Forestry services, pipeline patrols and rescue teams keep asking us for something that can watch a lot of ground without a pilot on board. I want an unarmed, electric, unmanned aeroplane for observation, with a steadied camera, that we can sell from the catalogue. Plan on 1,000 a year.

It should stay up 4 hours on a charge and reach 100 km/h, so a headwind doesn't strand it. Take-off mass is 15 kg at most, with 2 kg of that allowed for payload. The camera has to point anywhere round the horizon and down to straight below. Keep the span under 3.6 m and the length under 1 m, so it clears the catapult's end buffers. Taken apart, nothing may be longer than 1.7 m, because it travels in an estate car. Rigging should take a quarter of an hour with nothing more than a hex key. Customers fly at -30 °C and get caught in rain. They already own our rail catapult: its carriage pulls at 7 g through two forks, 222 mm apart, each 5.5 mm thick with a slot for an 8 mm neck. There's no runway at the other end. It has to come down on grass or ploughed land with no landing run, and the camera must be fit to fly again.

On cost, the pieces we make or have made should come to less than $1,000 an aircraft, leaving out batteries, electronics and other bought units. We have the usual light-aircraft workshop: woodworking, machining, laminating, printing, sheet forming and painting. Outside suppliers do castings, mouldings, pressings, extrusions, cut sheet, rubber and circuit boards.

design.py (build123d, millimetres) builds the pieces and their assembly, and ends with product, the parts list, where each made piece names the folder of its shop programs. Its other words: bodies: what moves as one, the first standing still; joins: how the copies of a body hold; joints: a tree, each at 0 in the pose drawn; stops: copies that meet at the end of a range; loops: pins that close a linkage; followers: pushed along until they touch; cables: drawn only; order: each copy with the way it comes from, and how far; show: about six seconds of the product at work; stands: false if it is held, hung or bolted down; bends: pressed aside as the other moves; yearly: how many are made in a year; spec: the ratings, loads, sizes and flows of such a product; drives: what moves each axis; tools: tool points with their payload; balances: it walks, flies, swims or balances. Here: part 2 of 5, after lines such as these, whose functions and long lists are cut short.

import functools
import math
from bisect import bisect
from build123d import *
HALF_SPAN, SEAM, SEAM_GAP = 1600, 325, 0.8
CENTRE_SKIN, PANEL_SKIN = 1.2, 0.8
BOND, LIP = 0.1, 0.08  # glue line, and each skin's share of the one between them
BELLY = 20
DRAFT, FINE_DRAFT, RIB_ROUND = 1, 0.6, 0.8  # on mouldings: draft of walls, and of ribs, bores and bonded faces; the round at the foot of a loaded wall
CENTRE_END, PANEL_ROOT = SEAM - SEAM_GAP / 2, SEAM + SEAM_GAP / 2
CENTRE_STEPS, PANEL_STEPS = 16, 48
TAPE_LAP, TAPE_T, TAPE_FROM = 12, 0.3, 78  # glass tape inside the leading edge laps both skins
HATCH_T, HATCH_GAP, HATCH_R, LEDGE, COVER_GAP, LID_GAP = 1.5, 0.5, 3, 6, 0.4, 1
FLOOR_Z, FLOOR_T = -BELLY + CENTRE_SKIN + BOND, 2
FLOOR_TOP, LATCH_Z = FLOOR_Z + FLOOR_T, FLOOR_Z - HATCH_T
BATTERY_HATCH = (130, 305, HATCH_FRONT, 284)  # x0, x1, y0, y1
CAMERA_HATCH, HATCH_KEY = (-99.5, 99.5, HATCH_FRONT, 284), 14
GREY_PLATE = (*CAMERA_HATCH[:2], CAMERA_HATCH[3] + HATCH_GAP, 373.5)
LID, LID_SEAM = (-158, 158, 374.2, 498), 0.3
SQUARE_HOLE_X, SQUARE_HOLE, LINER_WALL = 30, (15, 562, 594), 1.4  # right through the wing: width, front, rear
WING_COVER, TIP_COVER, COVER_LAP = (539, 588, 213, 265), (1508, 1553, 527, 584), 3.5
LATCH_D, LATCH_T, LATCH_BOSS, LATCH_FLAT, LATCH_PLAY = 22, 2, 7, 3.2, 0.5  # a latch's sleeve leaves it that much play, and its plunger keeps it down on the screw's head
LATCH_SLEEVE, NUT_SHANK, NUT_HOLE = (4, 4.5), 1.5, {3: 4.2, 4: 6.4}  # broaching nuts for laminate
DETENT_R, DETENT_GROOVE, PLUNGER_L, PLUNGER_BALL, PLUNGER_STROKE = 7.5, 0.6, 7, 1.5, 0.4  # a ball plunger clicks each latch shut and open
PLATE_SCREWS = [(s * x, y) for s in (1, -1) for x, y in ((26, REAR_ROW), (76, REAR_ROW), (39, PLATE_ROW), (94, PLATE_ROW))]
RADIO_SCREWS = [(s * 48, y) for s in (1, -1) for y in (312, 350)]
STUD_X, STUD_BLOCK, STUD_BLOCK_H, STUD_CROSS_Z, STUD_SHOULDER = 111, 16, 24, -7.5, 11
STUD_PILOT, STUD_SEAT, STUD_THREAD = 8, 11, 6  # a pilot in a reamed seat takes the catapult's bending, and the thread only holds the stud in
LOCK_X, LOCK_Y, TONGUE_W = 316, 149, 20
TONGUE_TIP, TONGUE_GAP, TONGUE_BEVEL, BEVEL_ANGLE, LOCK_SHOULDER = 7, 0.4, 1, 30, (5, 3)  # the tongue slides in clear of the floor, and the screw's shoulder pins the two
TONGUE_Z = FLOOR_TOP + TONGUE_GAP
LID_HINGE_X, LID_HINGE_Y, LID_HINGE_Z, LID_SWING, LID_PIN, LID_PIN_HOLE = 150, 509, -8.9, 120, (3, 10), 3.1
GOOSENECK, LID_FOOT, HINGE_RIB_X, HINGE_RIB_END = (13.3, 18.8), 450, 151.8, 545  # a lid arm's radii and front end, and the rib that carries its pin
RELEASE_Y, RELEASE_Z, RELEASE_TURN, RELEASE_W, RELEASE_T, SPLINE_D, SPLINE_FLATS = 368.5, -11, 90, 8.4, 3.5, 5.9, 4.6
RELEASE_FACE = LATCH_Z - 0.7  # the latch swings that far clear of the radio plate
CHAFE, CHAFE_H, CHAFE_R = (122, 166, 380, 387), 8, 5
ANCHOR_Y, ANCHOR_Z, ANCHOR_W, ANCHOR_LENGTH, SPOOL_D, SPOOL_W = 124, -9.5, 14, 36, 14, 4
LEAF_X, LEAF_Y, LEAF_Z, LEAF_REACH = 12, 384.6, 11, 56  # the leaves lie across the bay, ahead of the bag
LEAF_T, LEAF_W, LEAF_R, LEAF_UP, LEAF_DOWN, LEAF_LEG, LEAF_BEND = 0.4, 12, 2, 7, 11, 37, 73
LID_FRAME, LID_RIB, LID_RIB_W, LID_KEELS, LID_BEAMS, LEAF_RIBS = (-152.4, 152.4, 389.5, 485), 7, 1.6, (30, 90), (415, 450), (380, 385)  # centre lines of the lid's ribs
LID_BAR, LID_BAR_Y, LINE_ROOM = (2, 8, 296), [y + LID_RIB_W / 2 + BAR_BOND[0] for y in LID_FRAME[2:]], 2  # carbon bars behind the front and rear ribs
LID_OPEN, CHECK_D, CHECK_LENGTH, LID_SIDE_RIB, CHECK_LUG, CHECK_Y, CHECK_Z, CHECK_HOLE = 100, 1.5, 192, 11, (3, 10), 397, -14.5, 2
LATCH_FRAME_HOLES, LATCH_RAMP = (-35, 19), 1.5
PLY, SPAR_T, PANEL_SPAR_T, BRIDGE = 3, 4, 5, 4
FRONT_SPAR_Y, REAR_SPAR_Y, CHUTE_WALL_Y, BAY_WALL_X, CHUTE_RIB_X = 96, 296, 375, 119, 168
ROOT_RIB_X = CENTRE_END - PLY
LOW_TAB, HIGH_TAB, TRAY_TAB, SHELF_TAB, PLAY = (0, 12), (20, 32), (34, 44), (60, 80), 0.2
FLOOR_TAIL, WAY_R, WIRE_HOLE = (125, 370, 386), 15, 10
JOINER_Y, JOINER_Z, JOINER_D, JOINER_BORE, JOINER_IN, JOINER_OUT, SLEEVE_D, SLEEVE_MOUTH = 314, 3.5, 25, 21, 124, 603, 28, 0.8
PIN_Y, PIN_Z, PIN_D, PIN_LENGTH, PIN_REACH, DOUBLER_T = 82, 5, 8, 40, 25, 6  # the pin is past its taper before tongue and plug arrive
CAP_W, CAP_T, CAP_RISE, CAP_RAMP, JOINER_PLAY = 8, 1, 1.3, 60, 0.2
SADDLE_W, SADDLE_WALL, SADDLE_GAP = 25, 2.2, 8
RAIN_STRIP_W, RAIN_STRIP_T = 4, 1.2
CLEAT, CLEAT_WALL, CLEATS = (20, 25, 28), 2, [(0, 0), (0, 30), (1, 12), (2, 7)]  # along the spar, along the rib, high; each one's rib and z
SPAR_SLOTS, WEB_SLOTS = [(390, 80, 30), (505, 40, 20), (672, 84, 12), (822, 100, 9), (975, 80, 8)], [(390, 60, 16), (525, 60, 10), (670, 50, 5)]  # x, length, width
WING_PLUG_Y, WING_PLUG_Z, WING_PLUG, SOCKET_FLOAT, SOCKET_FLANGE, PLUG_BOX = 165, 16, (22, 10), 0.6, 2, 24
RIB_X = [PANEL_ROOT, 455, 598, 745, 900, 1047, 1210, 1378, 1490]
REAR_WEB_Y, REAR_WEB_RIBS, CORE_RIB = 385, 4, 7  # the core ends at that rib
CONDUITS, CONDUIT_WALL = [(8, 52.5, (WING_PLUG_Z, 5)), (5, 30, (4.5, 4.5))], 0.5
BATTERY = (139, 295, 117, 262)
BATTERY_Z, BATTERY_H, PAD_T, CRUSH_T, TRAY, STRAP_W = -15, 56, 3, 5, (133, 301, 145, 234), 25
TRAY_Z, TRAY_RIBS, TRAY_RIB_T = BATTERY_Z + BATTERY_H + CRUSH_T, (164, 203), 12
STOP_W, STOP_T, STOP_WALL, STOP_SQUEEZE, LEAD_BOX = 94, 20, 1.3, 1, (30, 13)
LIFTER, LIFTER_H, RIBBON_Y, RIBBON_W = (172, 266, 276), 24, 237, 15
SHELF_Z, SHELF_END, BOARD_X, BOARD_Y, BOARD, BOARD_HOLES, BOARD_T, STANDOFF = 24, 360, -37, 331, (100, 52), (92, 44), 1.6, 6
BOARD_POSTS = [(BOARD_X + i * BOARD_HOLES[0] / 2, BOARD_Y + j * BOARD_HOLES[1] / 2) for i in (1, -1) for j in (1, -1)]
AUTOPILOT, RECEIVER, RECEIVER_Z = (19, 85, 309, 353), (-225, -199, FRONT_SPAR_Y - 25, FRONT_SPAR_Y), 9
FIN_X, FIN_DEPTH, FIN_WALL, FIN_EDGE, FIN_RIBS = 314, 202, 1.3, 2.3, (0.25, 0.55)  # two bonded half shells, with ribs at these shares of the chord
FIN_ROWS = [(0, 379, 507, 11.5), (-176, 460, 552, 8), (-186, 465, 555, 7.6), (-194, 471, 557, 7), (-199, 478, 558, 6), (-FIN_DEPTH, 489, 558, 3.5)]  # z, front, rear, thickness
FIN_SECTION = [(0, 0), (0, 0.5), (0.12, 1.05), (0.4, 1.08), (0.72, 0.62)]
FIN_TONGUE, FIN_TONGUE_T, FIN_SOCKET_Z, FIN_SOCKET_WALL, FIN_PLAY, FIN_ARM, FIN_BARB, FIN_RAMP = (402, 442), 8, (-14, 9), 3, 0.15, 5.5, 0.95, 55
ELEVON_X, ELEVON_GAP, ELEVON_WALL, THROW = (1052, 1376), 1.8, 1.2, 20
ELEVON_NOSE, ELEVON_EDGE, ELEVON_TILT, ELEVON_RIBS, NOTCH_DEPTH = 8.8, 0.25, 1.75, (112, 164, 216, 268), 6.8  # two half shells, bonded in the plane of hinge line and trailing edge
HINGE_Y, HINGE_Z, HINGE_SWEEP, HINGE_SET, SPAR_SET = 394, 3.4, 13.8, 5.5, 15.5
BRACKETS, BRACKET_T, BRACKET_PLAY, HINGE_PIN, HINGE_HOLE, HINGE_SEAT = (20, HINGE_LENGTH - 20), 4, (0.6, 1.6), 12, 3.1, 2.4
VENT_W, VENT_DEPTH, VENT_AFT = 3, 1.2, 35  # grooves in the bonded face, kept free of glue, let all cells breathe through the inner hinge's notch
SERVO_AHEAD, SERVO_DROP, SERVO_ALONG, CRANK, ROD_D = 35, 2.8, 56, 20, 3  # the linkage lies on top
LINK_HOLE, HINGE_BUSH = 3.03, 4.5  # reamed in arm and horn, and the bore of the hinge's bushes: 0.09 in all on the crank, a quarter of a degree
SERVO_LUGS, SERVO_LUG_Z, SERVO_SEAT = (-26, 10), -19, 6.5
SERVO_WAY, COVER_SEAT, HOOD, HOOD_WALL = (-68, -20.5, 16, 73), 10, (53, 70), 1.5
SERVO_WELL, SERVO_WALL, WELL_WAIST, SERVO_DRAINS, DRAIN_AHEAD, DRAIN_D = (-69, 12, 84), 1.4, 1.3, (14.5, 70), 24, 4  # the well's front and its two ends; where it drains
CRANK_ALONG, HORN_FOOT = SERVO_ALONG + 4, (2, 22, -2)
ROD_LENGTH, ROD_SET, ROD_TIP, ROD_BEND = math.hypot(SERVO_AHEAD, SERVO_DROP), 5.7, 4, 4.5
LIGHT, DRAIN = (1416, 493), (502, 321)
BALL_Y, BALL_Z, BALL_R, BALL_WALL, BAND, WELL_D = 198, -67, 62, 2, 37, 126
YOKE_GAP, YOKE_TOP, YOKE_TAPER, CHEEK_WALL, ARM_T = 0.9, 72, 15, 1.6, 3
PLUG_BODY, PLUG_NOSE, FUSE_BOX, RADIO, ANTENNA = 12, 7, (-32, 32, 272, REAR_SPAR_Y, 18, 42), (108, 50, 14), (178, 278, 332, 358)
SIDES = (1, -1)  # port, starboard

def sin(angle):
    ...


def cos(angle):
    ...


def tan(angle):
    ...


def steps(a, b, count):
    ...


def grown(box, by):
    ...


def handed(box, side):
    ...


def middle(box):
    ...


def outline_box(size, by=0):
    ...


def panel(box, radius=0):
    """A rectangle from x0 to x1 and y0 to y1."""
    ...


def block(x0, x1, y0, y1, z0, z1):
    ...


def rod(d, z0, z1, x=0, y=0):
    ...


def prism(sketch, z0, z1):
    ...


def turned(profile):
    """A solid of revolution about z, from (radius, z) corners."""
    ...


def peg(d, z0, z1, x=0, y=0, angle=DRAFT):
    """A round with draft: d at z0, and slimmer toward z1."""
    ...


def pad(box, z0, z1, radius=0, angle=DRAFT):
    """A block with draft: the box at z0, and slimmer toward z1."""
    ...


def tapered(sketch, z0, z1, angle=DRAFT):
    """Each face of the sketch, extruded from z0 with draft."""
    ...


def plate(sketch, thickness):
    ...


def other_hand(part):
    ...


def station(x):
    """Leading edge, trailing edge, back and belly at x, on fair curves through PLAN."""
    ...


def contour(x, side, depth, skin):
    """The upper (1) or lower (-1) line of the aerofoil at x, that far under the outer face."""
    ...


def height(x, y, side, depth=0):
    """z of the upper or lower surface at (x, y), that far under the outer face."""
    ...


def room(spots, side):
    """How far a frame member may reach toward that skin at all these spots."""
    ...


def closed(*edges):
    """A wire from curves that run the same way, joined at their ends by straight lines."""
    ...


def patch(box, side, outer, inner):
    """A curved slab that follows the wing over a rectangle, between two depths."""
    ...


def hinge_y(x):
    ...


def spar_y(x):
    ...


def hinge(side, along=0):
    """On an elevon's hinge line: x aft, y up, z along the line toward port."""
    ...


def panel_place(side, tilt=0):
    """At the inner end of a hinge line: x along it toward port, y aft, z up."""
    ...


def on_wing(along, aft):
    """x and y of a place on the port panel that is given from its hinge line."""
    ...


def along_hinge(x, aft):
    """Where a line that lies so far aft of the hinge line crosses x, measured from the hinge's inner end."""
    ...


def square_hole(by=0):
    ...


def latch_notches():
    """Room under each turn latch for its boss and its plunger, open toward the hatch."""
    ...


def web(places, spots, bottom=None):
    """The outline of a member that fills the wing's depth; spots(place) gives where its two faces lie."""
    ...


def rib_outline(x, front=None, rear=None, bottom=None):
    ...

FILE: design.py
def make_parachute_rib():
    with BuildSketch() as outline:
        add(rib_outline(CHUTE_RIB_X, CHUTE_WALL_Y + PLY))
        add(panel((CHUTE_WALL_Y, CHUTE_WALL_Y + 10, *LOW_TAB)))
        add(panel((CHUTE_WALL_Y, FLOOR_TAIL[2] + PLAY, -40, FLOOR_TOP)), mode=Mode.SUBTRACT)
    return plate(outline.sketch, PLY)


def make_battery_tray():
    with BuildSketch() as outline:
        add(panel(TRAY, 2))
        with Locations((BATTERY[0] - 0.5, middle(BATTERY)[1]), (BATTERY[1] + 0.5, middle(BATTERY)[1])):
            SlotOverall(STRAP_W + 5, 4, rotation=90, mode=Mode.SUBTRACT)
    return plate(outline.sketch, PLY)


def make_tray_rib():
    """A portal over the tray, tenoned through bay wall and root rib. Two of them and the tray carry a pack's 1.3 kN in a landing at 35 MPa, without the skin's help."""
    inner, outer = BAY_WALL_X + PLY, ROOT_RIB_X
    with BuildSketch() as outline:
        add(web(steps(inner, outer, 8), lambda x: [(x, y + face) for y in TRAY_RIBS for face in (0, TRAY_RIB_T)], TRAY_TAB[0]))
        add(panel((BAY_WALL_X, CENTRE_END, *TRAY_TAB)))
        add(panel((TRAY[0] - 1, TRAY[1] + 1, 0, TRAY_Z + PLY), 1), mode=Mode.SUBTRACT)
    return plate(outline.sketch, TRAY_RIB_T)


def make_front_battery_stop():
    """Foam, which keeps the pack against its rear stop."""
    return plate(panel((-STOP_W / 2, STOP_W / 2, FRONT_SPAR_Y + SPAR_T, BATTERY[2] + STOP_SQUEEZE), 2), STOP_T)


def make_rear_battery_stop():
    """A rigid, celled block. It takes the pack's 182 N on the catapult to the rear spar, and keeps the lead box 21 clear of it."""
    inner, lean = LEAD_BOX[0] / 2 + 2, STOP_T * tan(FINE_DRAFT)
    edges = steps(inner + STOP_WALL / 2, STOP_W / 2 - STOP_WALL / 2, 2)
    with BuildPart() as stop:
        add(pad((-STOP_W / 2, STOP_W / 2, BATTERY[3], REAR_SPAR_Y), STOP_T, 0, 2.5, FINE_DRAFT))
        add(pad(grown((-inner, inner, BATTERY[3] - 5, REAR_SPAR_Y - STOP_WALL - 2 * lean), lean), 0, STOP_T, 2, FINE_DRAFT), mode=Mode.SUBTRACT)
        add([pad(handed((a + STOP_WALL / 2, b - STOP_WALL / 2, BATTERY[3] + STOP_WALL, REAR_SPAR_Y - STOP_WALL), s), STOP_T, STOP_WALL, 1.2, FINE_DRAFT)
             for s in SIDES for a, b in zip(edges, edges[1:])], mode=Mode.SUBTRACT)
        fillet(stop.edges().group_by(Axis.Z)[1], RIB_ROUND)
    return stop.part


def make_battery_pad():
    """Crush foam (expanded polypropylene, 0.15 MPa). On firm ground it gives 3.5 at 1.8 kN, which is 70 g, before the tray's ribs reach their 85."""
    return plate(panel((BATTERY[0] + 6, BATTERY[1] - 6, TRAY[2] + 3, TRAY[3] - 3), 5), CRUSH_T)


def make_hatch_lifter():
    """Foam, squeezed by a fifth under a rear battery stop: it raises the unlatched hatch by 5 for a finger."""
    return plate(panel((*LIFTER[1:], FLOOR_Z - 1, FLOOR_Z - 1 + LIFTER_H), 1), STOP_T)


def make_avionics_shelf():
    with BuildSketch() as outline:
        add(panel((-BAY_WALL_X, BAY_WALL_X, REAR_SPAR_Y + SPAR_T, SHELF_END)))
        add([panel(handed((*SHELF_TAB, REAR_SPAR_Y, SHELF_END), s)) for s in SIDES])
        with Locations(*BOARD_POSTS):
            Circle(NUT_HOLE[3] / 2, mode=Mode.SUBTRACT)
    return plate(outline.sketch, FLOOR_T)


def make_autopilot_pad():
    return plate(panel(grown(AUTOPILOT, -2), 3), PAD_T)


def make_pin_doubler():
    with BuildSketch() as outline:
        Circle(12)
        Circle(PIN_D / 2 + BOND, mode=Mode.SUBTRACT)
    return plate(outline.sketch, DOUBLER_T)


def make_joiner_sleeve():
    with BuildPart() as sleeve:
        add(rod(SLEEVE_D, 0, CENTRE_END - BAY_WALL_X + 1))
        add(rod(JOINER_D, -1, SEAM), mode=Mode.SUBTRACT)
        chamfer(sleeve.faces().sort_by(Axis.Z)[-1].inner_wires()[0].edges(), SLEEVE_MOUTH)
    return sleeve.part


def make_sleeve_saddle():
    """Bonds each end of a joiner sleeve to the rear spar, which lies toward -x: a strap round the sleeve, with two feet and a web across its middle."""
    foot, bore = REAR_SPAR_Y + SPAR_T - JOINER_Y, SLEEVE_D / 2 + BOND
    inside, half = bore + SADDLE_W / 2 * tan(FINE_DRAFT), SADDLE_W / 2
    with BuildSketch() as outline:
        Circle(bore + SADDLE_WALL)
        add(panel((foot - 10, 0, -bore - SADDLE_WALL, bore + SADDLE_WALL)))
        add(panel((foot - 20, foot, -20, 20)), mode=Mode.SUBTRACT)
        fillet(vertices().group_by(Axis.X)[0], SADDLE_WALL + 1)
    with BuildSketch() as room:
        Circle(inside)
        add(panel((foot - 10, 0, -inside, inside)))
        add(panel((foot - 20, foot + SADDLE_WALL, -20, 20)), mode=Mode.SUBTRACT)
        fillet(vertices().group_by(Axis.X)[0], 1)
    with BuildPart() as saddle:
        for s in SIDES:
            add(tapered(outline.sketch, 0, s * half, FINE_DRAFT))
            add(tapered(room.sketch, s * half, s * SADDLE_WALL / 2, FINE_DRAFT), mode=Mode.SUBTRACT)
            add(pad((foot - 5, 0, -SADDLE_GAP, SADDLE_GAP), s * half, 0), mode=Mode.SUBTRACT)
        Hole(bore)
    return saddle.part


def make_stud_block():
    with BuildPart() as anchor:
        Box(STUD_BLOCK, STUD_BLOCK, STUD_BLOCK_H, align=(Align.CENTER, Align.CENTER, Align.MIN))
        Hole(STUD_THREAD / 2)  # M6
        add(turned([(0, 0), (STUD_PILOT / 2 + 0.4, 0), (STUD_PILOT / 2, 0.4), (STUD_PILOT / 2, STUD_SEAT), (0, STUD_SEAT + STUD_PILOT / 2 / tan(59))]), mode=Mode.SUBTRACT)
    return anchor.part


def make_anchor_block():
    """Bonded into the corner of floor, bay wall and front spar; a bolt through it and the wall carries a front leg of the bridle. z runs aft."""
    with BuildPart() as anchor:
        Box(ANCHOR_W, STUD_BLOCK, ANCHOR_LENGTH, align=(Align.CENTER, Align.CENTER, Align.MIN))
        with Locations(Pos(0, *ANCHOR_HOLE) * Rot(0, 90, 0)):
            Cylinder(2.6, 2 * STUD_BLOCK, mode=Mode.SUBTRACT)
    return anchor.part


def make_chafe_block():
    """A rounded nosing on the floor's rear edge, over which a rear leg of the bridle is drawn. z = 0 on the floor's underside."""
    with BuildPart() as nosing:
        with BuildSketch(Plane.YZ):
            add(panel((CHUTE_WALL_Y + PLY, CHAFE[3], BOND, CHAFE_H)))
            fillet(vertices().group_by(Axis.X)[-1].sort_by(Axis.Y)[0], CHAFE_R)
            fillet(vertices().group_by(Axis.Y)[-1].sort_by(Axis.X)[-1], 2)
            add(panel((CHUTE_WALL_Y, CHAFE[2], 0, FLOOR_T)), mode=Mode.SUBTRACT)
        extrude(amount=(CHAFE[1] - CHAFE[0]) / 2, both=True)
    return nosing.part


ANCHOR_HOLE = FLOOR_TOP + STUD_BLOCK / 2 - ANCHOR_Z, ANCHOR_Y - FRONT_SPAR_Y - SPAR_T
PILOT_R, PILOT_END, STUD_END = STUD_PILOT / 2 - 0.015, FLOOR_T + STUD_SEAT - 1, FLOOR_T + STUD_BLOCK_H - 1
STUD_PROFILE = [(0, -14.5), (7, -14.5), (8, -13.5), (8, -11), (7.5, -10.5), (4, -10.5), (4, -4.5), (6.5, -4.5), (6.5, -2), (STUD_SHOULDER / 2, -2), (STUD_SHOULDER / 2, 0),
                (PILOT_R, 0), (PILOT_R, PILOT_END - 0.5), (PILOT_R - 0.5, PILOT_END), (2.3, PILOT_END), (2.3, PILOT_END + 2), (STUD_THREAD / 2, PILOT_END + 2),
                (STUD_THREAD / 2, STUD_END - 0.8), (STUD_THREAD / 2 - 0.8, STUD_END), (0, STUD_END)]


def make_launch_stud():
    with BuildPart() as stud:
        add(turned(STUD_PROFILE))
        with Locations(Pos(0, 0, STUD_CROSS_Z) * Rot(0, 90, 0)):
            Cylinder(1.25, 20, mode=Mode.SUBTRACT)  # for a tommy bar
    return stud.part


# ================================================================ hatches and latches
def make_battery_hatch():
    return plate(panel(BATTERY_HATCH, HATCH_R), HATCH_T)


def make_camera_hatch():
    with BuildSketch() as outline:
        add(panel(CAMERA_HATCH, HATCH_R))
        with Locations((0, BALL_Y)):
            Circle(WELL_D / 2, mode=Mode.SUBTRACT)
    return plate(outline.sketch, HATCH_T)


def make_radio_plate():
    with BuildSketch() as outline:
        add(panel(GREY_PLATE, HATCH_R))
        add(latch_notches(), mode=Mode.SUBTRACT)
        with Locations(*PLATE_SCREWS, *RADIO_SCREWS):
            Circle(1.7, mode=Mode.SUBTRACT)
        with Locations((0, RELEASE_Y + 5)):
            SlotOverall(20, RELEASE_W + 2 * HATCH_GAP, rotation=90, mode=Mode.SUBTRACT)
    return plate(outline.sketch, HATCH_T)

DISC_PROFILE = [(1.6, -LATCH_T), (LATCH_D / 2 - 0.8, -LATCH_T), (LATCH_D / 2, 0.8 - LATCH_T), (LATCH_D / 2, 0), (LATCH_BOSS / 2, 0), (LATCH_BOSS / 2, HATCH_T + PLAY), (1.6, HATCH_T + PLAY)]


def make_hatch_disc():
    with BuildPart() as disc:
        add(turned(DISC_PROFILE))
    return disc.part


def make_turn_latch():
    with BuildPart() as latch:
        with BuildSketch():
            Circle(LATCH_D / 2)
            add(panel((-LATCH_D, -LATCH_FLAT, -LATCH_D, LATCH_D)), mode=Mode.SUBTRACT)  # turned half round, the flat frees the hatch
        extrude(amount=-LATCH_T)
        chamfer(latch.edges().group_by(Axis.Z)[-1], 0.5)  # it rides up on the hatch
        add([pad((-2, 2, s * 7 - 3, s * 7 + 3), -LATCH_T, -LATCH_T - 2.5, 1.5, 3 * DRAFT) for s in SIDES])  # thumb ridges
        with BuildSketch(Plane.XZ):  # the plunger's ball drops into this groove, shut and open
            Polygon((-DETENT_GROOVE, 0), (0, -DETENT_GROOVE), (DETENT_GROOVE, 0), align=None)
        extrude(amount=DETENT_R + 1.5, both=True, mode=Mode.SUBTRACT)
        add(rod(LATCH_BOSS, -LATCH_T, HATCH_T - 0.3))
        Hole(LATCH_SLEEVE[0] / 2 + 0.15)
    return latch.part


# ================================================================ parachute bay
def lid_ribs(by=0):
    """Each rib's footprint. The front one is parted in the middle for the lid's line, and the rear one ends at the arms."""
    (x0, x1, front, rear), behind = LID_FRAME, LID_BAR_Y[0] + LID_BAR[0] + LID_RIB_W
    between = LID_HINGE_X - (ARM_T + LID_RIB_W) / 2 - BOND
    lines = [(x0, x1, y, y) for y in LID_BEAMS] + [(-between, between, rear, rear)] + [(-LEAF_REACH, LEAF_REACH, y, y) for y in LEAF_RIBS]
    for s in SIDES:
        lines += [handed(line, s) for line in [(4, x1, front, front), (x1, x1, front, rear), (4, 4, LEAF_RIBS[0], front), *[(x, x, behind, rear) for x in LID_KEELS]]]
    return [grown(line, LID_RIB_W / 2 + by) for line in lines]


def lid_bar_z(y):
    """A bar stands on edge, above the round at its rib's foot; the line is spliced round the front one."""
    return height(LID_BAR[2] / 2, y + LID_BAR[0], -1, HATCH_T + BOND) + (LINE_ROOM if y == LID_BAR_Y[0] else RIB_ROUND)


def lid_moulding():
    """Once the leaves have started it, the air throws it open, and its line draws the pilot chute out. With its carbon bars it sags 0.2 under the bag; its front edge laps the floor by 12."""
    lap = panel(grown((*LID[:3], FLOOR_TAIL[2]), 1)) - panel(grown((-LEAF_REACH, LEAF_REACH, LEAF_RIBS[0], LID[3]), LID_RIB_W / 2 + RIB_ROUND + PLAY), 2)
    with BuildSketch() as grid:
        add([panel(rib) for rib in lid_ribs()])
    with BuildPart() as ribs:
        add(tapered(grid.sketch, -BELLY, 0, FINE_DRAFT))
        add(patch(LID, -1, CENTRE_SKIN / 2, LID_RIB), mode=Mode.INTERSECT)
    inner = LID_FRAME[1] - LID_RIB_W / 2
    with BuildSketch() as edges:  # the side ribs stand higher, and carry the lugs
        for s in SIDES:
            add(panel(grown(handed((LID_FRAME[1], *LID_FRAME[1:]), s), LID_RIB_W / 2)))
            add(panel(handed((inner, inner + CHECK_LUG[0], CHECK_Y - CHECK_LUG[1] / 2, CHECK_Y + CHECK_LUG[1] / 2), s)))
    with BuildPart() as sides:
        add(tapered(edges.sketch, -BELLY, 0, FINE_DRAFT))
        add(patch(LID, -1, CENTRE_SKIN / 2, LID_SIDE_RIB), mode=Mode.INTERSECT)
        add(ribs.part)
    with BuildPart() as lid:
        add(patch(LID, -1, 0, HATCH_T) & prism(panel(LID, HATCH_R), -40, 20)[0])
        add(sides.part)
        fillet([edge for edge in lid.edges(Select.NEW) if not (abs(abs(edge.center().X) - LID_HINGE_X) < ARM_T - 1 and edge.center().Y > LID_FOOT + 2)], RIB_ROUND)  # but for the arms' seats
        add(prism(lap, FLOOR_Z - BOND, 0), mode=Mode.SUBTRACT)  # where it laps the floor
        add(Solid.make_loft([Wire.make_polygon([(x, LID[3] + aft, height(x, LID[3], -1) + up) for aft, up in ((0.2, -0.1), (-1.15, 2.2), (0.2, 2.2))])
                             for x in steps(LID[0] - 1, LID[1] + 1, 4)]), mode=Mode.SUBTRACT)  # this bevel swings past the skin's edge
        add(prism(panel((-8, 8, LID[2] + 0.5, LID[2] + 9), 1), RELEASE_FACE, 0.5 - BELLY))  # where the latch bears
        with BuildSketch(Plane.XY.offset(-BELLY - 5)):
            with Locations((0, 430)):
                SlotOverall(16, 3)  # vent
        extrude(amount=15, mode=Mode.SUBTRACT)
    return lid.part


def make_parachute_lid():
    with BuildPart() as lid:
        add(lid_moulding())
        add([Plane.YZ * rod(CHECK_HOLE, s * LID_FRAME[1] - 3, s * LID_FRAME[1] + 3, CHECK_Y, CHECK_Z) for s in SIDES], mode=Mode.SUBTRACT)  # for the check cords
    return lid.part


def make_lid_arm():
    """A gooseneck, drawn about its pin with x aft. Its foot is bonded to the lid; at the end of the swing its leg lies down on the skin, beside the hinge rib."""
    def inside(y, depth):
        return y - LID_HINGE_Y, height(LID_HINGE_X + ARM_T / 2, y, -1, depth) - LID_HINGE_Z

    (inner, outer), seat = GOOSENECK, CENTRE_SKIN + BOND
    (_, near), (run, far) = inside(LID_HINGE_Y, seat), inside(LID[3], seat)
    slope = math.degrees(math.atan2(near - far, -run))
    leg, spots = Rot(0, 0, 180 + slope - LID_SWING), steps(LID_FOOT + 2, LID_HINGE_Y + 10, 8)
    with BuildSketch() as outline:
        Circle(outer)
        Circle(inner, mode=Mode.SUBTRACT)
        add(leg * panel((-30, 30, -30, -2.5)), mode=Mode.SUBTRACT)
        Polygon(inside(spots[0], 0), (-inner - 1, inside(LID[3], 0)[1]), (-inner - 1, 4), inside(spots[0], 4), align=None)
        add(Face(closed(*[Edge.make_spline([inside(y, depth) for y in (spots[0] - 1, *spots[1:])]) for depth in (HATCH_T + BOND, -20)])), mode=Mode.SUBTRACT)
        add(leg * panel((0, inner + 1, -2.5, -near * cos(slope))))
        Circle(3.4)
        Circle(LID_PIN_HOLE / 2, mode=Mode.SUBTRACT)
    return plate(outline.sketch, ARM_T)


def make_lid_hinge_rib():
    with BuildSketch() as outline:
        add(web(steps(LID[3] + 1, HINGE_RIB_END, 6), lambda y: [(HINGE_RIB_X, y), (HINGE_RIB_X + PANEL_SPAR_T, y)]))
        with Locations((LID_HINGE_Y, LID_HINGE_Z)):
            Circle(LID_PIN_HOLE / 2, mode=Mode.SUBTRACT)
    return plate(outline.sketch, PANEL_SPAR_T)


def make_hole_liner():
    """Bonded between the skins, it is the wall of a square hole."""
    with BuildPart() as liner:
        for s in SIDES:
            add(tapered(square_hole(LINER_WALL), 0, s * 10, FINE_DRAFT))
            add(tapered(square_hole(), 0, s * 10, -FINE_DRAFT), mode=Mode.SUBTRACT)
        with BuildSketch(Plane.YZ):
            add(web(steps(SQUARE_HOLE[1] - 2, SQUARE_HOLE[2] + 2, 6), lambda y: [(SQUARE_HOLE_X + s * (SQUARE_HOLE[0] / 2 + LINER_WALL), y) for s in SIDES]))
        extrude(amount=SQUARE_HOLE[0], both=True, mode=Mode.INTERSECT)
    return liner.part


def make_lid_spring():
    with BuildPart() as leaf:
        with BuildSketch(Plane.XZ):
            with BuildLine():
                for r in (LEAF_R, LEAF_R + LEAF_T):
                    face = Line((-LEAF_UP, LEAF_R + LEAF_T - r), (LEAF_DOWN, LEAF_R + LEAF_T - r))
                    bend = JernArc(face @ 1, (1, 0), r, LEAF_BEND)
                    leg = PolarLine(bend @ 1, LEAF_LEG, LEAF_BEND)
                Line(face @ 0, (-LEAF_UP, LEAF_T))
                PolarLine(leg @ 1, LEAF_T, LEAF_BEND + 90)
            make_face()
        extrude(amount=LEAF_W / 2, both=True)
        Cylinder(1.7, 4, mode=Mode.SUBTRACT)
    return leaf.part


def make_spring_block():
    with BuildPart() as seat:
        add(block(-LEAF_X, LEAF_X, CHUTE_WALL_Y + PLY, LEAF_Y + LEAF_W / 2, LEAF_Z - LEAF_DOWN + 1, LEAF_Z + LEAF_UP + 1))
        add(Pos(0, LEAF_Y, LEAF_Z) * Rot(0, 90, 0) * rod(4, -LEAF_X, LEAF_X), mode=Mode.SUBTRACT)
    return seat.part


def make_latch_frame():
    """Laid out as a servo frame. Two screws from the parachute bay hold it, and it comes out through the radio's opening with its servo."""
    ears = [x - sum(SERVO_LUGS) / 2 for x in LATCH_FRAME_HOLES]
    with BuildPart() as frame:
        add(servo_bed())
        for s, x in zip(SIDES, ears[::-1]):
            add(upstand(*sorted((s * 21, x + s * 4)), SERVO_LUG_Z - 4, SERVO_LUG_Z + 4, SERVO_SEAT - 1))
            add(Pos(x, 0, SERVO_LUG_Z) * Rot(-90, 0, 0) * rod(4, -1, 10), mode=Mode.SUBTRACT)
    return frame.part


def servo_stub(z0, z1, play=0):
    """The latch servo's output, with its two flats."""
    return rod(SPLINE_D + play, z0, z1) & block(-(SPLINE_FLATS + play) / 2, (SPLINE_FLATS + play) / 2, -5, 5, z0, z1)


def make_parachute_latch():
    with BuildPart() as latch:
        with BuildSketch():
            with Locations((0, 3.5)):
                SlotOverall(18, RELEASE_W + 0.4, rotation=90)
        extrude(amount=-RELEASE_T)
        with BuildSketch(Plane.XZ.offset(-RELEASE_W / 2)):  # the leading side is a ramp, which draws the lid home
            Polygon((-RELEASE_W / 2 - 0.3, -LATCH_RAMP), (0, 0), (-RELEASE_W / 2 - 0.3, 0), align=None)
        extrude(amount=-10, mode=Mode.SUBTRACT)
        add(rod(RELEASE_W, 0, RELEASE_Z - 0.5 - RELEASE_FACE))
        add(servo_stub(RELEASE_Z - 4 - RELEASE_FACE, 20, 0.25), mode=Mode.SUBTRACT)
        Hole(1.1)
    return latch.part


# ================================================================ fins
def fin_loft(rows, wall=0):
    wires = []
    for z, front, rear, thick in rows:
        front, rear, half = front + 2 * wall, rear - 9 * wall, thick / 2 - wall
        poles = [(v * half, front + u * (rear - front)) for u, v in FIN_SECTION] + [(FIN_EDGE / 2 - wall / 2, rear)]
        sides = [Edge.make_bspline([(s * x, y, z) for x, y in poles], [0, 0, 0, 0, 1, 2, 3, 3, 3, 3], 3) for s in SIDES]
        wires.append(Wire([*sides, Edge.make_line(sides[0] @ 1, sides[1] @ 1)]))
    return Solid.make_loft(wires, ruled=True)


def over_fin(below):
    """All that lies above a fin's root, or above that far under it; it falls toward +x for draft."""
    spots = steps(FIN_ROWS[0][1] - 4, FIN_ROWS[0][2] + 8, 10)
    return Solid.make_loft([closed(Edge.make_spline([(x, y, height(FIN_X - 5, y, -1) - below - x * tan(DRAFT)) for y in spots]), Edge.make_line((x, spots[0], 10), (x, spots[-1], 10)))
                            for x in (-10, 10)], ruled=True)


@functools.cache
def make_fin_port_half():
    (front, rear), half, across = FIN_TONGUE, FIN_TONGUE_T / 2, Plane.YZ.location
    top, foot = FIN_SOCKET_Z[1] - BOND, -BELLY - 1
    crest = top + FIN_BARB / tan(FIN_RAMP)
    with BuildSketch() as ribs:
        for share in FIN_RIBS:
            root, tip = ((lead + share * (trail - lead), z) for z, lead, trail, _ in FIN_ROWS[:2])
            Polygon(*[(y + s * FIN_WALL / 2.2, z) for s, (y, z) in ((1, tip), (1, root), (-1, root), (-1, tip))], align=None)
    with BuildSketch() as arm:  # its ramped barb lets go at a pull of about 15 N
        Polygon((front, foot), (front + FIN_ARM, foot), (front + FIN_ARM, crest + 4), (front + 0.6, crest + 4), (front - FIN_BARB, crest + 0.6), (front - FIN_BARB, crest), (front, top), align=None)
    with BuildPart() as hollow:
        add(fin_loft(FIN_ROWS[:4], FIN_WALL))
        add([over_fin(0.5 + 2 * FIN_WALL).mirror(Plane.YZ), *[across * rib for rib in tapered(ribs.sketch, -0.1, 6, -FINE_DRAFT)]], mode=Mode.SUBTRACT)
    with BuildPart() as fin:
        add(fin_loft(FIN_ROWS))
        add([over_fin(0.5), hollow.part], mode=Mode.SUBTRACT)
        add([across * pad((front + FIN_ARM + 2, rear, foot, top), 0, half, 0, FINE_DRAFT), across * tapered(arm.sketch, 0, half - 0.4, FINE_DRAFT)[0]])  # the tongue
        cells = steps(front + FIN_ARM + 3, rear - 1, 3)
        add([across * pad((a + 0.8, b - 0.8, foot + 4, top - 1.6), 0, half - 2, 1) for a, b in zip(cells, cells[1:])], mode=Mode.SUBTRACT)
        split(bisect_by=Plane.YZ.offset(BOND / 2))
    return fin.part


def make_fin_starboard_half():
    return other_hand(make_fin_port_half())


def make_fin_socket():
    """About the tongue's middle; the wall toward +x is bonded to the root rib. It is narrowest halfway up."""
    half_x, half_y, waist = FIN_TONGUE_T / 2 + FIN_PLAY, (FIN_TONGUE[1] - FIN_TONGUE[0]) / 2 + FIN_PLAY, sum(FIN_SOCKET_Z) / 2
    with BuildPart() as socket:
        for end in FIN_SOCKET_Z:
            add(pad((-half_x - FIN_SOCKET_WALL, ROOT_RIB_X - FIN_X, -half_y - FIN_SOCKET_WALL, half_y + FIN_SOCKET_WALL), waist, end, 1, FINE_DRAFT))
            add(pad((-half_x, half_x, -half_y, half_y), waist, end, 0, -FINE_DRAFT), mode=Mode.SUBTRACT)
        add(pad((-half_x, half_x, -half_y, half_y), FIN_SOCKET_Z[0] + 1.5, FIN_SOCKET_Z[0], 0, -30), mode=Mode.SUBTRACT)  # lead-in
    return socket.part


def underside(part):
    return part.faces().filter_by(Plane.XY).sort_by(Axis.Z)[0]


# ================================================================ panel frames
def notch_z(x, y):
    """Where a rib bridges a spar."""
    return round(room([(x + PLY, y - 4), (x + PLY, y + 4)], 1) - BRIDGE - CAP_T, 1)


def along_spar(x):
    """Where the panel spar crosses x, measured along the hinge line from its inner end."""
    return along_hinge(x, -SPAR_SET)


def cap_z(along, side, depth=0):
    """That far under the outer face of a spar cap. The lower one rises gently over the wing cover's rim."""
    spots = [on_wing(along, -SPAR_SET + s * CAP_W / 2) for s in SIDES]
    beyond = max(along_spar(WING_COVER[0] - 10) - along, along - along_spar(WING_COVER[1] + 10), 0)
    rise = CAP_RISE * cos(90 * min(beyond / CAP_RAMP, 1)) ** 2 if side < 0 else 0
    return room(spots, side) + rise - side * depth


def cap_line(side, depth):
    stations = steps(along_spar(RIB_X[0]) + CAP_W / 2 * tan(HINGE_SWEEP) + PLAY, along_spar(RIB_X[-1] + PLY) + 10, 80)
    return Edge.make_spline([(along, cap_z(along, side, depth)) for along in stations])


def conduit_ends(k):
    """Of the inner (0) or outer (1) conduit in the port panel; each stands 2 through the wall at its ends."""
    _, ahead, levels = CONDUITS[k]
    spans = (along_hinge(PANEL_ROOT + PLUG_BOX, -ahead) - 2, SERVO_WELL[1] + 2), (SERVO_WELL[2] - 2, along_hinge(RIB_X[CORE_RIB] + PLY, -ahead) + 2)
    return [Vector(*on_wing(along, -ahead), z) for along, z in zip(spans[k], levels)]


def conduit_place(k, side=1):
    start, end = (Vector(side * point.X, point.Y, point.Z) for point in conduit_ends(k))
    return Plane(start, z_dir=end - start).location


def conduit_length(k):
    start, end = conduit_ends(k)
    return (end - start).length


def conduit_room(k):
    return conduit_place(k) * rod(CONDUITS[k][0] + 2 * BOND, -1, conduit_length(k) + 1)


def conduit_at(k, x):
    start, end = conduit_ends(k)
    return start + (end - start) * ((x - start.X) / (end.X - start.X))


@functools.cache
def panel_rib(k):
    x, half = RIB_X[k], PANEL_SPAR_T / 2 / cos(HINGE_SWEEP) + PLAY / 2
    with BuildSketch() as outline:
        add(rib_outline(x, station(x + PLY)[0] + TAPE_LAP + 2 if k else None, spar_y(x) + 2 if ELEVON_X[0] < x < ELEVON_X[1] else None))
        add(panel((spar_y(x) - half, spar_y(x + PLY) + half, -40, notch_z(x, spar_y(x)))), mode=Mode.SUBTRACT)
        for side in SIDES:
            reach = CAP_W / 2 / cos(HINGE_SWEEP) + PLAY / 2
            add(panel((spar_y(x) - reach, spar_y(x + PLY) + reach, *sorted((cap_z(along_spar(x + PLY / 2), side, CAP_T + 0.3), side * 90)))), mode=Mode.SUBTRACT)
        if k < REAR_WEB_RIBS:
            add(panel((REAR_WEB_Y - PLAY / 2, REAR_WEB_Y + PLY + PLAY / 2, -40, notch_z(x, REAR_WEB_Y))), mode=Mode.SUBTRACT)
        if x < JOINER_OUT:
            with Locations((JOINER_Y, JOINER_Z)):
                Circle(JOINER_D / 2, mode=Mode.SUBTRACT)
        if k == 0:
            add(panel(grown((LOCK_Y - TONGUE_W / 2, LOCK_Y + TONGUE_W / 2, TONGUE_Z, TONGUE_Z + FLOOR_T), PLAY / 2)), mode=Mode.SUBTRACT)
            with Locations((PIN_Y, PIN_Z)):
                Circle(PIN_D / 2 + BOND, mode=Mode.SUBTRACT)
            with Locations((WING_PLUG_Y, WING_PLUG_Z)):
                Rectangle(WING_PLUG[0] + PLAY, WING_PLUG[1] + PLAY, mode=Mode.SUBTRACT)
        elif k <= CORE_RIB:
            outer = int(x > ELEVON_X[0])
            d = CONDUITS[outer][0] + 2 * PLAY
            with Locations(tuple(conduit_at(outer, x + PLY / 2))[1:]):
                SlotOverall(d / cos(HINGE_SWEEP) + PLY * tan(HINGE_SWEEP), d, mode=Mode.SUBTRACT)
    return plate(outline.sketch, PLY)


def make_panel_root_rib():
    return panel_rib(0)


def make_panel_rib_a():
    return panel_rib(1)


def make_panel_rib_b():
    return panel_rib(2)


def make_panel_rib_c():
    return panel_rib(3)


def make_panel_rib_d():
    return panel_rib(4)


def make_elevon_inner_rib():
    return panel_rib(5)


def make_panel_nose_rib():
    return panel_rib(6)


def make_elevon_outer_rib():
    return panel_rib(7)


def make_tip_rib():
    return panel_rib(8)


def mid_depth(x, y):
    return (height(x, y, 1) + height(x, y, -1)) / 2


def slot(u, v, length, width):
    with BuildSketch() as opening:
        with Locations((u, v)):
            SlotOverall(length, width)
    return opening.sketch


def spar_slots(slots, less=0):
    return [slot(along_spar(x), mid_depth(x, spar_y(x)), length - less, width - less) for x, length, width in slots]


def web_slots(less=0):
    return [slot(x, mid_depth(x, REAR_WEB_Y), length - less, width - less) for x, length, width in WEB_SLOTS]


def make_panel_spar():
    """The web between the two carbon caps, drawn along the hinge line."""
    skew = PANEL_SPAR_T / 2 * tan(HINGE_SWEEP) + PLAY
    with BuildSketch() as outline:
        add(Face(closed(cap_line(-1, CAP_T + BOND), cap_line(1, CAP_T + BOND))))
        for x in RIB_X:
            add(panel((along_spar(x) - skew, along_spar(x + PLY) + skew, notch_z(x, spar_y(x)), 90)), mode=Mode.SUBTRACT)
        add(spar_slots([*SPAR_SLOTS, (LIGHT[0], 14, 6)]), mode=Mode.SUBTRACT)
    return plate(outline.sketch, PANEL_SPAR_T)


def make_spar_cleat():
    """In the corner behind the spar, outboard of a rib that holds the joiner: it takes the joiner's force from the rib into the web."""
    toe = CLEAT[0] * cos(HINGE_SWEEP), CLEAT[0] * sin(HINGE_SWEEP)
    with BuildSketch() as outline:
        Polygon((0, 0), toe, (toe[0], toe[1] + 3), (3, CLEAT[1]), (0, CLEAT[1]), align=None)
    with BuildSketch() as window:
        wall = CLEAT_WALL - 0.15
        Polygon((wall, 1.3 * wall), (toe[0] - 2 * wall, toe[1] + 0.6 * wall), (wall, CLEAT[1] - wall), align=None)
        fillet(vertices(), 1)
    with BuildPart() as cleat:
        for s in SIDES:
            add(tapered(outline.sketch, 0, s * CLEAT[2] / 2, FINE_DRAFT))
            add(tapered(window.sketch, s * CLEAT[2] / 2, 0, FINE_DRAFT), mode=Mode.SUBTRACT)
    return cleat.part


def cleat_place(k, z, side=1):
    x = RIB_X[k] + PLY
    return Pos(side * x, spar_y(x) + (PANEL_SPAR_T / 2 + BOND) / cos(HINGE_SWEEP), z) * Rot(0, 90 - 90 * side, 0)


def core_section(x):
    lead, trail = station(x)[:2]
    depth, tail = PANEL_SKIN + 2 * BOND, 0.9 * (trail - lead)
    lines = [[contour(x, side, depth + TAPE_T, PANEL_SKIN).position_at(TAPE_LAP * t, PositionMode.LENGTH) for t in (0.25, 0.6, 1.1)] for side in SIDES]
    for side, line in zip(SIDES, lines):
        start = line[-1].Y
        line += [Vector(x, y, height(x, y, side, depth)) for y in (start + (lead + tail - start) * t ** 2 for t in steps(0.14, 1, 24))]
    points = lines[0][::-1] + [Vector(x, lead + depth + TAPE_T, 0)] + lines[1]
    run = [0.25, 0.6, 1.1] + [1.1 + 18 * t ** 1.7 for t in steps(0.14, 1, 24)]
    return closed(Edge.make_spline(points, parameters=[-t for t in run[::-1]] + [0] + run))


def plug_box_place(side=1):
    return Plane((side * PANEL_ROOT, WING_PLUG_Y, WING_PLUG_Z), (0, 1, 0), (side, 0, 0)).location


def plug_box_hollows():
    return [pad(outline_box(WING_PLUG, BOND), PLUG_BODY, 0, 0, -FINE_DRAFT), pad(outline_box((WING_PLUG[0] - 2, WING_PLUG[1]), -BOND), PLUG_BODY, PLUG_BOX, 0, FINE_DRAFT)]


def make_plug_box():
    """Bonded behind a panel's root rib, with z outboard from the rib's outer face. It keeps the foam off the wires, and the plug goes in from the seam, up to its shoulders."""
    mouth, bore = conduit_at(0, PANEL_ROOT + PLUG_BOX + 1).Y - WING_PLUG_Y, CONDUITS[0][0] + 2 * BOND
    with BuildPart() as box:
        add([pad(outline_box(WING_PLUG, 1.5), PLY, PLUG_BOX + 2, 1.5, FINE_DRAFT), *prism(panel(outline_box(WING_PLUG, 4), 2), PLY, PLY + 1.5)])
        add(plug_box_hollows() + prism(slot(mouth, 0, bore / cos(HINGE_SWEEP) + 2 * tan(HINGE_SWEEP), bore), PLUG_BOX, PLUG_BOX + 2), mode=Mode.SUBTRACT)
    return box.part


def servo_well_moulding():
    (front, near, far), web_face = SERVO_WELL, -SPAR_SET - PANEL_SPAR_T / 2 - BOND
    spots = steps(front - 2, web_face + 1, 6)
    with BuildPart() as well:
        for end in (WELL_WAIST + 16, WELL_WAIST - 16):
            add(pad((near - SERVO_WALL, far + SERVO_WALL, front - SERVO_WALL, web_face), WELL_WAIST, end, 0, FINE_DRAFT))
            add(pad((near, far, front, 0), WELL_WAIST, end, 0, -FINE_DRAFT), mode=Mode.SUBTRACT)
        add(Solid.make_loft([closed(*[Edge.make_spline([(along, aft, room([on_wing(along, aft)], side) - HINGE_Z) for aft in spots], parameters=list(range(7))) for side in SIDES])
                             for along in steps(near - 2, far + 2, 2)]), mode=Mode.INTERSECT)
        add([block(end - 3, end + 3, -SPAR_SET - CAP_W / 2 - BOND, 0, *sorted((cap_z(end, side, CAP_T + 2 * BOND) - HINGE_Z, side * 30))) for end in (near, far) for side in SIDES],
            mode=Mode.SUBTRACT)  # for the spar's caps
    return well.part


@functools.cache
def make_port_servo_well():
    """Three walls against the spar, bonded to both skins: they keep the foam from the servo, and take the ends of both conduits."""
    with BuildPart() as well:
        add(servo_well_moulding())
        add([panel_place(1).inverse() * conduit_room(k) for k in (0, 1)], mode=Mode.SUBTRACT)
    return well.part


def make_starboard_servo_well():
    return other_hand(make_port_servo_well())


@functools.cache
def panel_core():
    """Poured into the panel in its jig, it rises round the frames and bonds to both skins. Plug box, conduits and servo well keep the wires' way open; the one waxed plug, in the drain, is drawn from outside."""
    spar, skin = hinge(1) * Pos(-SPAR_SET, -HINGE_Z, 0) * Rot(0, -90, 0), PANEL_SPAR_T / 2 + BOND
    ways = [spar * prism(way, -5, 5)[0] for way in spar_slots(SPAR_SLOTS, PLAY)] + [Plane.XZ.offset(-REAR_WEB_Y) * prism(way, -5, 5)[0] for way in web_slots(PLAY)]
    with BuildPart() as frames:
        add(spar * block(-900, 600, -50, 90, -skin, skin))
        add(block(RIB_X[0], RIB_X[REAR_WEB_RIBS - 1], REAR_WEB_Y - BOND, REAR_WEB_Y + PLY + BOND, -50, 90))
        add(ways, mode=Mode.SUBTRACT)
        add([block(x - BOND, x + PLY + BOND, station(x + PLY)[0] + TAPE_LAP + 2 - BOND, 700, -50, 90) for x in RIB_X[1:CORE_RIB]])
    rooms = [spar * prism(Face(closed(cap_line(side, CAP_T + BOND), cap_line(side, -20))), -CAP_W / 2 - BOND, CAP_W / 2 + BOND)[0] for side in SIDES]
    rooms += [prism(Face(Wire.make_polygon([(RIB_X[5], spar_y(RIB_X[5])), (HALF_SPAN, spar_y(HALF_SPAN)), (HALF_SPAN, 700), (RIB_X[5], 700)])), -50, 90)[0],
              Plane.YZ * rod(JOINER_D, SEAM, JOINER_OUT + BOND, JOINER_Y, JOINER_Z), Plane.YZ * rod(24.4, SEAM, SEAM + 16, PIN_Y, PIN_Z),
              block(RIB_X[2] - PANEL_SPAR_T - BOND, RIB_X[2], spar_y(RIB_X[2]), JOINER_Y + 36, -50, 90), block(SEAM, SEAM + 18, LOCK_Y - TONGUE_W - 1, LOCK_Y + TONGUE_W + 1, -50, TONGUE_Z + 3),
              block(*grown(WING_COVER, COVER_LAP + 0.5), -50, -9.8),
              block(DRAIN[0] - 8, DRAIN[0] + 8, DRAIN[1] - 3, DRAIN[1] + 3, -50, JOINER_Z),
              *[plug_box_place() * block(*outline_box(WING_PLUG, by + BOND), 0, end + BOND) for by, end in ((4, PLY + 1.5), (1.5, PLUG_BOX + 2))],
              hinge(1) * block(SERVO_WELL[0] - SERVO_WALL - BOND, -SPAR_SET, -50, 50, SERVO_WELL[1] - SERVO_WALL - BOND, SERVO_WELL[2] + SERVO_WALL + BOND), conduit_room(0), conduit_room(1),
              *[cleat_place(k, z) * block(-1, CLEAT[0], -1, CLEAT[1] + 0.5, -CLEAT[2] / 2 - 1.1, CLEAT[2] / 2 + 1.1) for k, z in CLEATS]]
    with BuildPart() as core:
        add(Solid.make_loft([core_section(x) for x in steps(PANEL_ROOT + PLY + BOND, RIB_X[CORE_RIB] - BOND, PANEL_STEPS)]))
        for cut in (frames.part, *rooms):
            add(cut, mode=Mode.SUBTRACT)
    return core.part


def make_joiner_doubler():
    """On the rib at the joiner's outer end, where the wing is little deeper than the tube."""
    with BuildSketch() as outline:
        add(rib_outline(RIB_X[2] - PLY, spar_y(RIB_X[2]) + CAP_W / 2 + 1, JOINER_Y + 35))
        with Locations((JOINER_Y, JOINER_Z)):
            Circle(JOINER_D / 2, mode=Mode.SUBTRACT)
    return plate(outline.sketch, PANEL_SPAR_T)


def make_rear_web():
    with BuildSketch() as outline:
        add(web(steps(RIB_X[0], RIB_X[REAR_WEB_RIBS - 1] + PLY, 20), lambda x: [(x, REAR_WEB_Y), (x, REAR_WEB_Y + PLY)]))
        for x in RIB_X[:REAR_WEB_RIBS]:
            add(panel((x - PLAY / 2, x + PLY + PLAY / 2, notch_z(x, REAR_WEB_Y), 90)), mode=Mode.SUBTRACT)
        add(web_slots(), mode=Mode.SUBTRACT)  # the core rises through these
    return plate(outline.sketch, PLY)


def make_rain_strip():
    """Foam along the top of a panel's root, squeezed by a third in the seam, which drains below."""
    lead, trail = station(PANEL_ROOT)[:2]
    spots = [lead + 10 + (trail - lead - 60) * t ** 1.7 for t in steps(0, 1, 24)]
    return plate(Face(closed(*[Edge.make_spline([(y, height(PANEL_ROOT, y, 1, depth)) for y in spots]) for depth in (CENTRE_SKIN + BOND, CENTRE_SKIN + BOND + RAIN_STRIP_W)])), RAIN_STRIP_T)

def lock_tongue_outline():
    shoulder = PANEL_ROOT + PLY - LOCK_X
    with BuildSketch() as outline:
        add(panel((-TONGUE_TIP, shoulder + 10, -TONGUE_W / 2, TONGUE_W / 2), 4))
        add(panel((shoulder, shoulder + 14, -TONGUE_W, TONGUE_W), 2))
        Circle(NUT_HOLE[4] / 2, mode=Mode.SUBTRACT)
    return outline.sketch


def make_lock_tongue():
    with BuildPart() as tongue:
        extrude(lock_tongue_outline(), amount=FLOOR_T)
        with BuildSketch(Plane.XZ):  # the bevel rides up on the floor's edge
            Polygon((-TONGUE_TIP, 0), (TONGUE_BEVEL / tan(BEVEL_ANGLE) - TONGUE_TIP, 0), (-TONGUE_TIP, TONGUE_BEVEL), align=None)
        extrude(amount=TONGUE_W, both=True, mode=Mode.SUBTRACT)
    return tongue.part


# ================================================================ elevons and their linkage
def elevon_section(x, side=0):
    """The outside or, for one half (1 or -1), what lies within its wall."""
    axis, trail, wall = hinge_y(x), station(x)[1], ELEVON_WALL * abs(side)
    r = (height(x, axis, 1) - height(x, axis, -1)) / 2 - 0.1 - wall
    spots = [(y, ELEVON_EDGE * ((y - axis) / (trail - axis)) ** 3) for y in steps(axis, trail - 4 * wall, 8)[1:]]
    upper, lower = (Edge.make_spline([(x, axis, HINGE_Z + s * r)] + [(x, y, height(x, y, s) + s * (fuller - wall * s * side)) for y, fuller in spots], parameters=list(range(9))) for s in SIDES)
    nose = Edge.make_spline([(x, axis - (ELEVON_NOSE - wall) * sin(angle), HINGE_Z - r * cos(angle)) for angle in steps(0, 180, 8)], parameters=list(range(9)))
    return Wire([upper, Edge.make_line(upper @ 1, lower @ 1), lower, nose])


def elevon_loft(side=0):
    return panel_place(1, ELEVON_TILT).inverse() * Solid.make_loft([elevon_section(x, side) for x in steps(ELEVON_X[0] - 1, ELEVON_X[1] + 1, 4)])


def elevon_plan(inset):
    """Between the elevon's two ends, which lie fore and aft."""
    ends = ELEVON_X[0] + inset, ELEVON_X[1] - inset
    return Face(Wire.make_polygon([(along_hinge(ends[k], aft), aft) for k, aft in ((0, -20), (1, -20), (1, 130), (0, 130))]))


def bracket_notch(along, side, reach=12):
    """In the nose, where the wing's skins hide it."""
    half = BRACKET_T / 2 + BRACKET_PLAY[BRACKETS.index(abs(along))]
    return pad((along - half, along + half, -reach, 5.5), 0, side * NOTCH_DEPTH, 0, 3 * DRAFT)


@functools.cache
def elevon_shell(side):
    """The port elevon's upper (1) or lower (-1) half. Ribs, and the walls that seat pins and horn, stand up to the bonded face."""
    top, inside = side * 12, elevon_loft(side)
    horn = grown((CRANK_ALONG - FLOOR_T / 2, CRANK_ALONG + FLOOR_T / 2, HORN_FOOT[0] - 0.4, HORN_FOOT[1]), BOND)
    walls = [(along - 0.55, along + 0.55, -20, 130) for along in (*ELEVON_RIBS, CRANK_ALONG)] + [grown(horn, 1.4)]
    seats = [BRACKET_T / 2 + play + HINGE_SEAT for play in BRACKET_PLAY]
    walls += [(along - half, along + half, -20, 7.5) for along, half in zip(BRACKETS, seats)]
    vents = [(CRANK_ALONG, ELEVON_RIBS[-1], VENT_AFT, VENT_AFT), (BRACKETS[0], BRACKETS[0], 5, 8)]
    with BuildPart() as cells:
        add(tapered(elevon_plan(1.5), 0, top, FINE_DRAFT))
        add([pad(wall, 0, top, 0, -FINE_DRAFT) for wall in walls], mode=Mode.SUBTRACT)
        add([pad(grown(vent, VENT_W / 2), 0, side * VENT_DEPTH, 0, 3 * DRAFT) for vent in vents])
        add(inside, mode=Mode.INTERSECT)
    with BuildPart() as shell:
        add(tapered(elevon_plan(0), side * BOND / 2, top, FINE_DRAFT))
        add(elevon_loft(), mode=Mode.INTERSECT)
        add(cells.part, mode=Mode.SUBTRACT)
        add([bracket_notch(along, side) for along in BRACKETS] + [Plane.YZ * rod(HINGE_HOLE, along - HINGE_PIN / 2 - 1, along + HINGE_PIN / 2 + 1) for along in BRACKETS], mode=Mode.SUBTRACT)
        add(pad(horn, 0, top, 0, -FINE_DRAFT) if side > 0 else pad(horn, 0, top, 0, FINE_DRAFT) & inside, mode=Mode.SUBTRACT)
    return shell.part


def make_port_elevon_top():
    return elevon_shell(1)


def make_port_elevon_bottom():
    return elevon_shell(-1)


def make_starboard_elevon_top():
    return other_hand(elevon_shell(1))


def make_starboard_elevon_bottom():
    return other_hand(elevon_shell(-1))


def make_hinge_bracket():
    spar_face = PANEL_SPAR_T / 2 - SPAR_SET
    with BuildPart() as bracket:
        with BuildSketch():
            Circle(4.5)
            Polygon((spar_face + 0.5, -3.8), (0, -3), (0, 3), (spar_face + 0.5, 3.8), align=None)
            Circle((HINGE_BUSH + BOND) / 2, mode=Mode.SUBTRACT)
        extrude(amount=BRACKET_T / 2, both=True)
        add([pad((spar_face, spar_face + 1.5, -5.5, 5.5), 0, s * 12, 0, FINE_DRAFT) for s in SIDES])
    return bracket.part


def make_elevon_horn():
    front, rear, bottom = HORN_FOOT
    with BuildSketch() as outline:
        Polygon((front, bottom), (rear, bottom), (rear, 9), (2.5, CRANK + 3), (-3, CRANK - 2.5), (front, 12), align=None)
        with Locations((0, CRANK)):
            Circle(4)
            Circle(LINK_HOLE / 2, mode=Mode.SUBTRACT)
    return plate(outline.sketch, FLOOR_T)


def make_pushrod():
    """From the servo arm's hole, at the origin, to the horn's."""
    with BuildPart() as link:
        with BuildLine():
            FilletPolyline((0, 0, -ROD_TIP), (0, 0, ROD_SET), (ROD_LENGTH, 0, ROD_SET), (ROD_LENGTH, 0, -ROD_TIP), radius=ROD_BEND)
        with BuildSketch(Plane.XY.offset(-ROD_TIP)):
            Circle(ROD_D / 2)
        sweep()
    return link.part


def upstand(x0, x1, z0, z1, high, foot=0):
    """A drafted block on a servo's bed."""
    return Rot(-90, 0, 0) * pad((x0, x1, -z1, -z0), foot, high)


def servo_bed():
    """x along the servo from between its lugs, y up from the bonded face, z along its shaft."""
    half = (SERVO_LUGS[1] - SERVO_LUGS[0]) / 2
    with BuildPart() as frame:
        add(block(-half - 4, half + 4, 0, SERVO_SEAT - 5, -34, -2))
        for s in SIDES:
            add(upstand(*sorted((s * 15.2, s * (half + 4))), SERVO_LUG_Z - 3.5, SERVO_LUG_Z + 3.5, SERVO_SEAT - 1))
            add(Pos(s * half, 0, SERVO_LUG_Z) * Rot(-90, 0, 0) * rod(1.7, -1, 10), mode=Mode.SUBTRACT)
    return frame.part


def make_servo_frame():
    """Bonded to the lower skin and, by whichever end wall lies aft, to the spar's web, which takes the pushrod's force."""
    half, reach = (SERVO_LUGS[1] - SERVO_LUGS[0]) / 2 + 4, SERVO_AHEAD - sum(SERVO_LUGS) / 2 - SPAR_SET - PANEL_SPAR_T / 2 - BOND
    with BuildPart() as frame:
        add(servo_bed())
        add(block(-half, half, 0, SERVO_SEAT - 5, -39, 2.5))
        add([upstand(-16, 16, -39, -37, SERVO_SEAT - 1.6), upstand(-16, 16, 0.4, 2.5, SERVO_SEAT - 3.3)])  # ribs, under the lead and under the shaft; water runs off past their ends
        add([upstand(*sorted((s * (half - lap), s * reach)), -39, 2.5, high, SERVO_SEAT - 5.5) for s in SIDES for lap, high in ((0.8, SERVO_SEAT - 1.2), (0.3, 16))])  # end walls, stepped under the lugs
    return frame.part


def over_hinge(along, aft):
    """How far the port wing's upper face lies above its hinge line."""
    return height(*on_wing(along, aft), 1) - HINGE_Z


def hood_foot():
    """The lower edge of the hood's sides, from the cover's rear edge aft over skin and elevon."""
    rear = SERVO_WAY[1]
    return [(aft, over_hinge(HOOD[0], aft) + up) for aft, up in ((rear, -0.2), (rear + 0.3, 0.15), (-HINGE_SET - 0.5, 0.2))] + [(0, 12), (9, 16), (12, CRANK + 3.4)]


def hood_shape(corners, inset):
    with BuildPart() as shape:
        add(Solid.extrude(Face(Wire.make_polygon([(0, aft, up) for aft, up in corners])), (2 * HOOD[1], 0, 0)))
        add(pad((HOOD[0] + inset, HOOD[1] - inset, -90, 30), 10, 40, 0, DRAFT).fuse(block(HOOD[0] + inset, HOOD[1] - inset, -90, 30, 0, 10)), mode=Mode.INTERSECT)
    return shape.part


def hood_room(by=0):
    """Under the hood, or that far into its wall."""
    roof = [(6, CRANK + 5.2), (-SERVO_AHEAD - 9.5, CRANK + 3.5), (-SERVO_AHEAD - 19.5, CRANK - 2.8), (-SERVO_AHEAD - 28, 11)]
    return hood_shape([(-SERVO_AHEAD - 28.5, 0), (13, 0), (13, CRANK + 2.4 + by), *[(aft, up + by) for aft, up in roof]], HOOD_WALL - by)


COVER_POSTS = [Pos(SERVO_ALONG + SERVO_LUG_Z, x - SERVO_AHEAD, -SERVO_DROP) for x in SERVO_LUGS]


def cover_recesses():
    return [post * peg(4.6, COVER_SEAT, 30, angle=-DRAFT) for post in COVER_POSTS]


@functools.cache
def make_port_servo_cover():
    """Its hood stands over arm, rod and horn, and over the spar: it takes the ground when a wing drops."""
    def slab(outer, inner):
        return Solid.make_loft([closed(*[Edge.make_spline([(along, aft, over_hinge(along, aft) - depth) for aft in steps(front - 1, rear + 1, 8)], parameters=list(range(9))) for depth in (outer, inner)])
                                for along in (near - 1, far + 1)])

    front, rear, near, far = SERVO_WAY
    sunk = [(aft, over_hinge(HOOD[0], aft) - 0.8) for aft in steps(front + 2, rear - 0.3, 3)]
    with BuildPart() as cover:
        add(slab(0, 1.2) & prism(panel((near, far, front, rear), HATCH_R), -10, 40)[0])
        add(hood_shape([*sunk, *hood_foot(), (12, CRANK + 4.7), (6, CRANK + 6.7), (-SERVO_AHEAD - 10, CRANK + 5), (-SERVO_AHEAD - 20.5, CRANK - 1.5), (front + 2, sunk[0][1] + 1.3)], 0))
        add(hood_room(), mode=Mode.SUBTRACT)
        add([(post * peg(7, 1, 30, angle=-DRAFT)).cut(slab(-25, 0.6)) for post in COVER_POSTS])
        add([post * peg(2.4, COVER_SEAT, 0, angle=-DRAFT) for post in COVER_POSTS] + cover_recesses(), mode=Mode.SUBTRACT)
        add([post * pad((-5, 5, *sorted((s * 2.7, s * 9))), 0, 5.3) for post, s in zip(COVER_POSTS, SIDES)], mode=Mode.SUBTRACT)  # clear of the servo's case
    return cover.part


def make_starboard_servo_cover():
    return other_hand(make_port_servo_cover())


def servo_place(side):
    return hinge(side, SERVO_ALONG) * Pos(-SERVO_AHEAD, -SERVO_DROP, 0) * Rot(90 - 90 * side, 0, 0)


# ================================================================ nose
def radial(angle, s):
    """On the thrust line at s, with z pointing outward at that angle."""
    return Rot(0, 0, angle) * Pos(0, 0, s) * Rot(0, 90, 0)
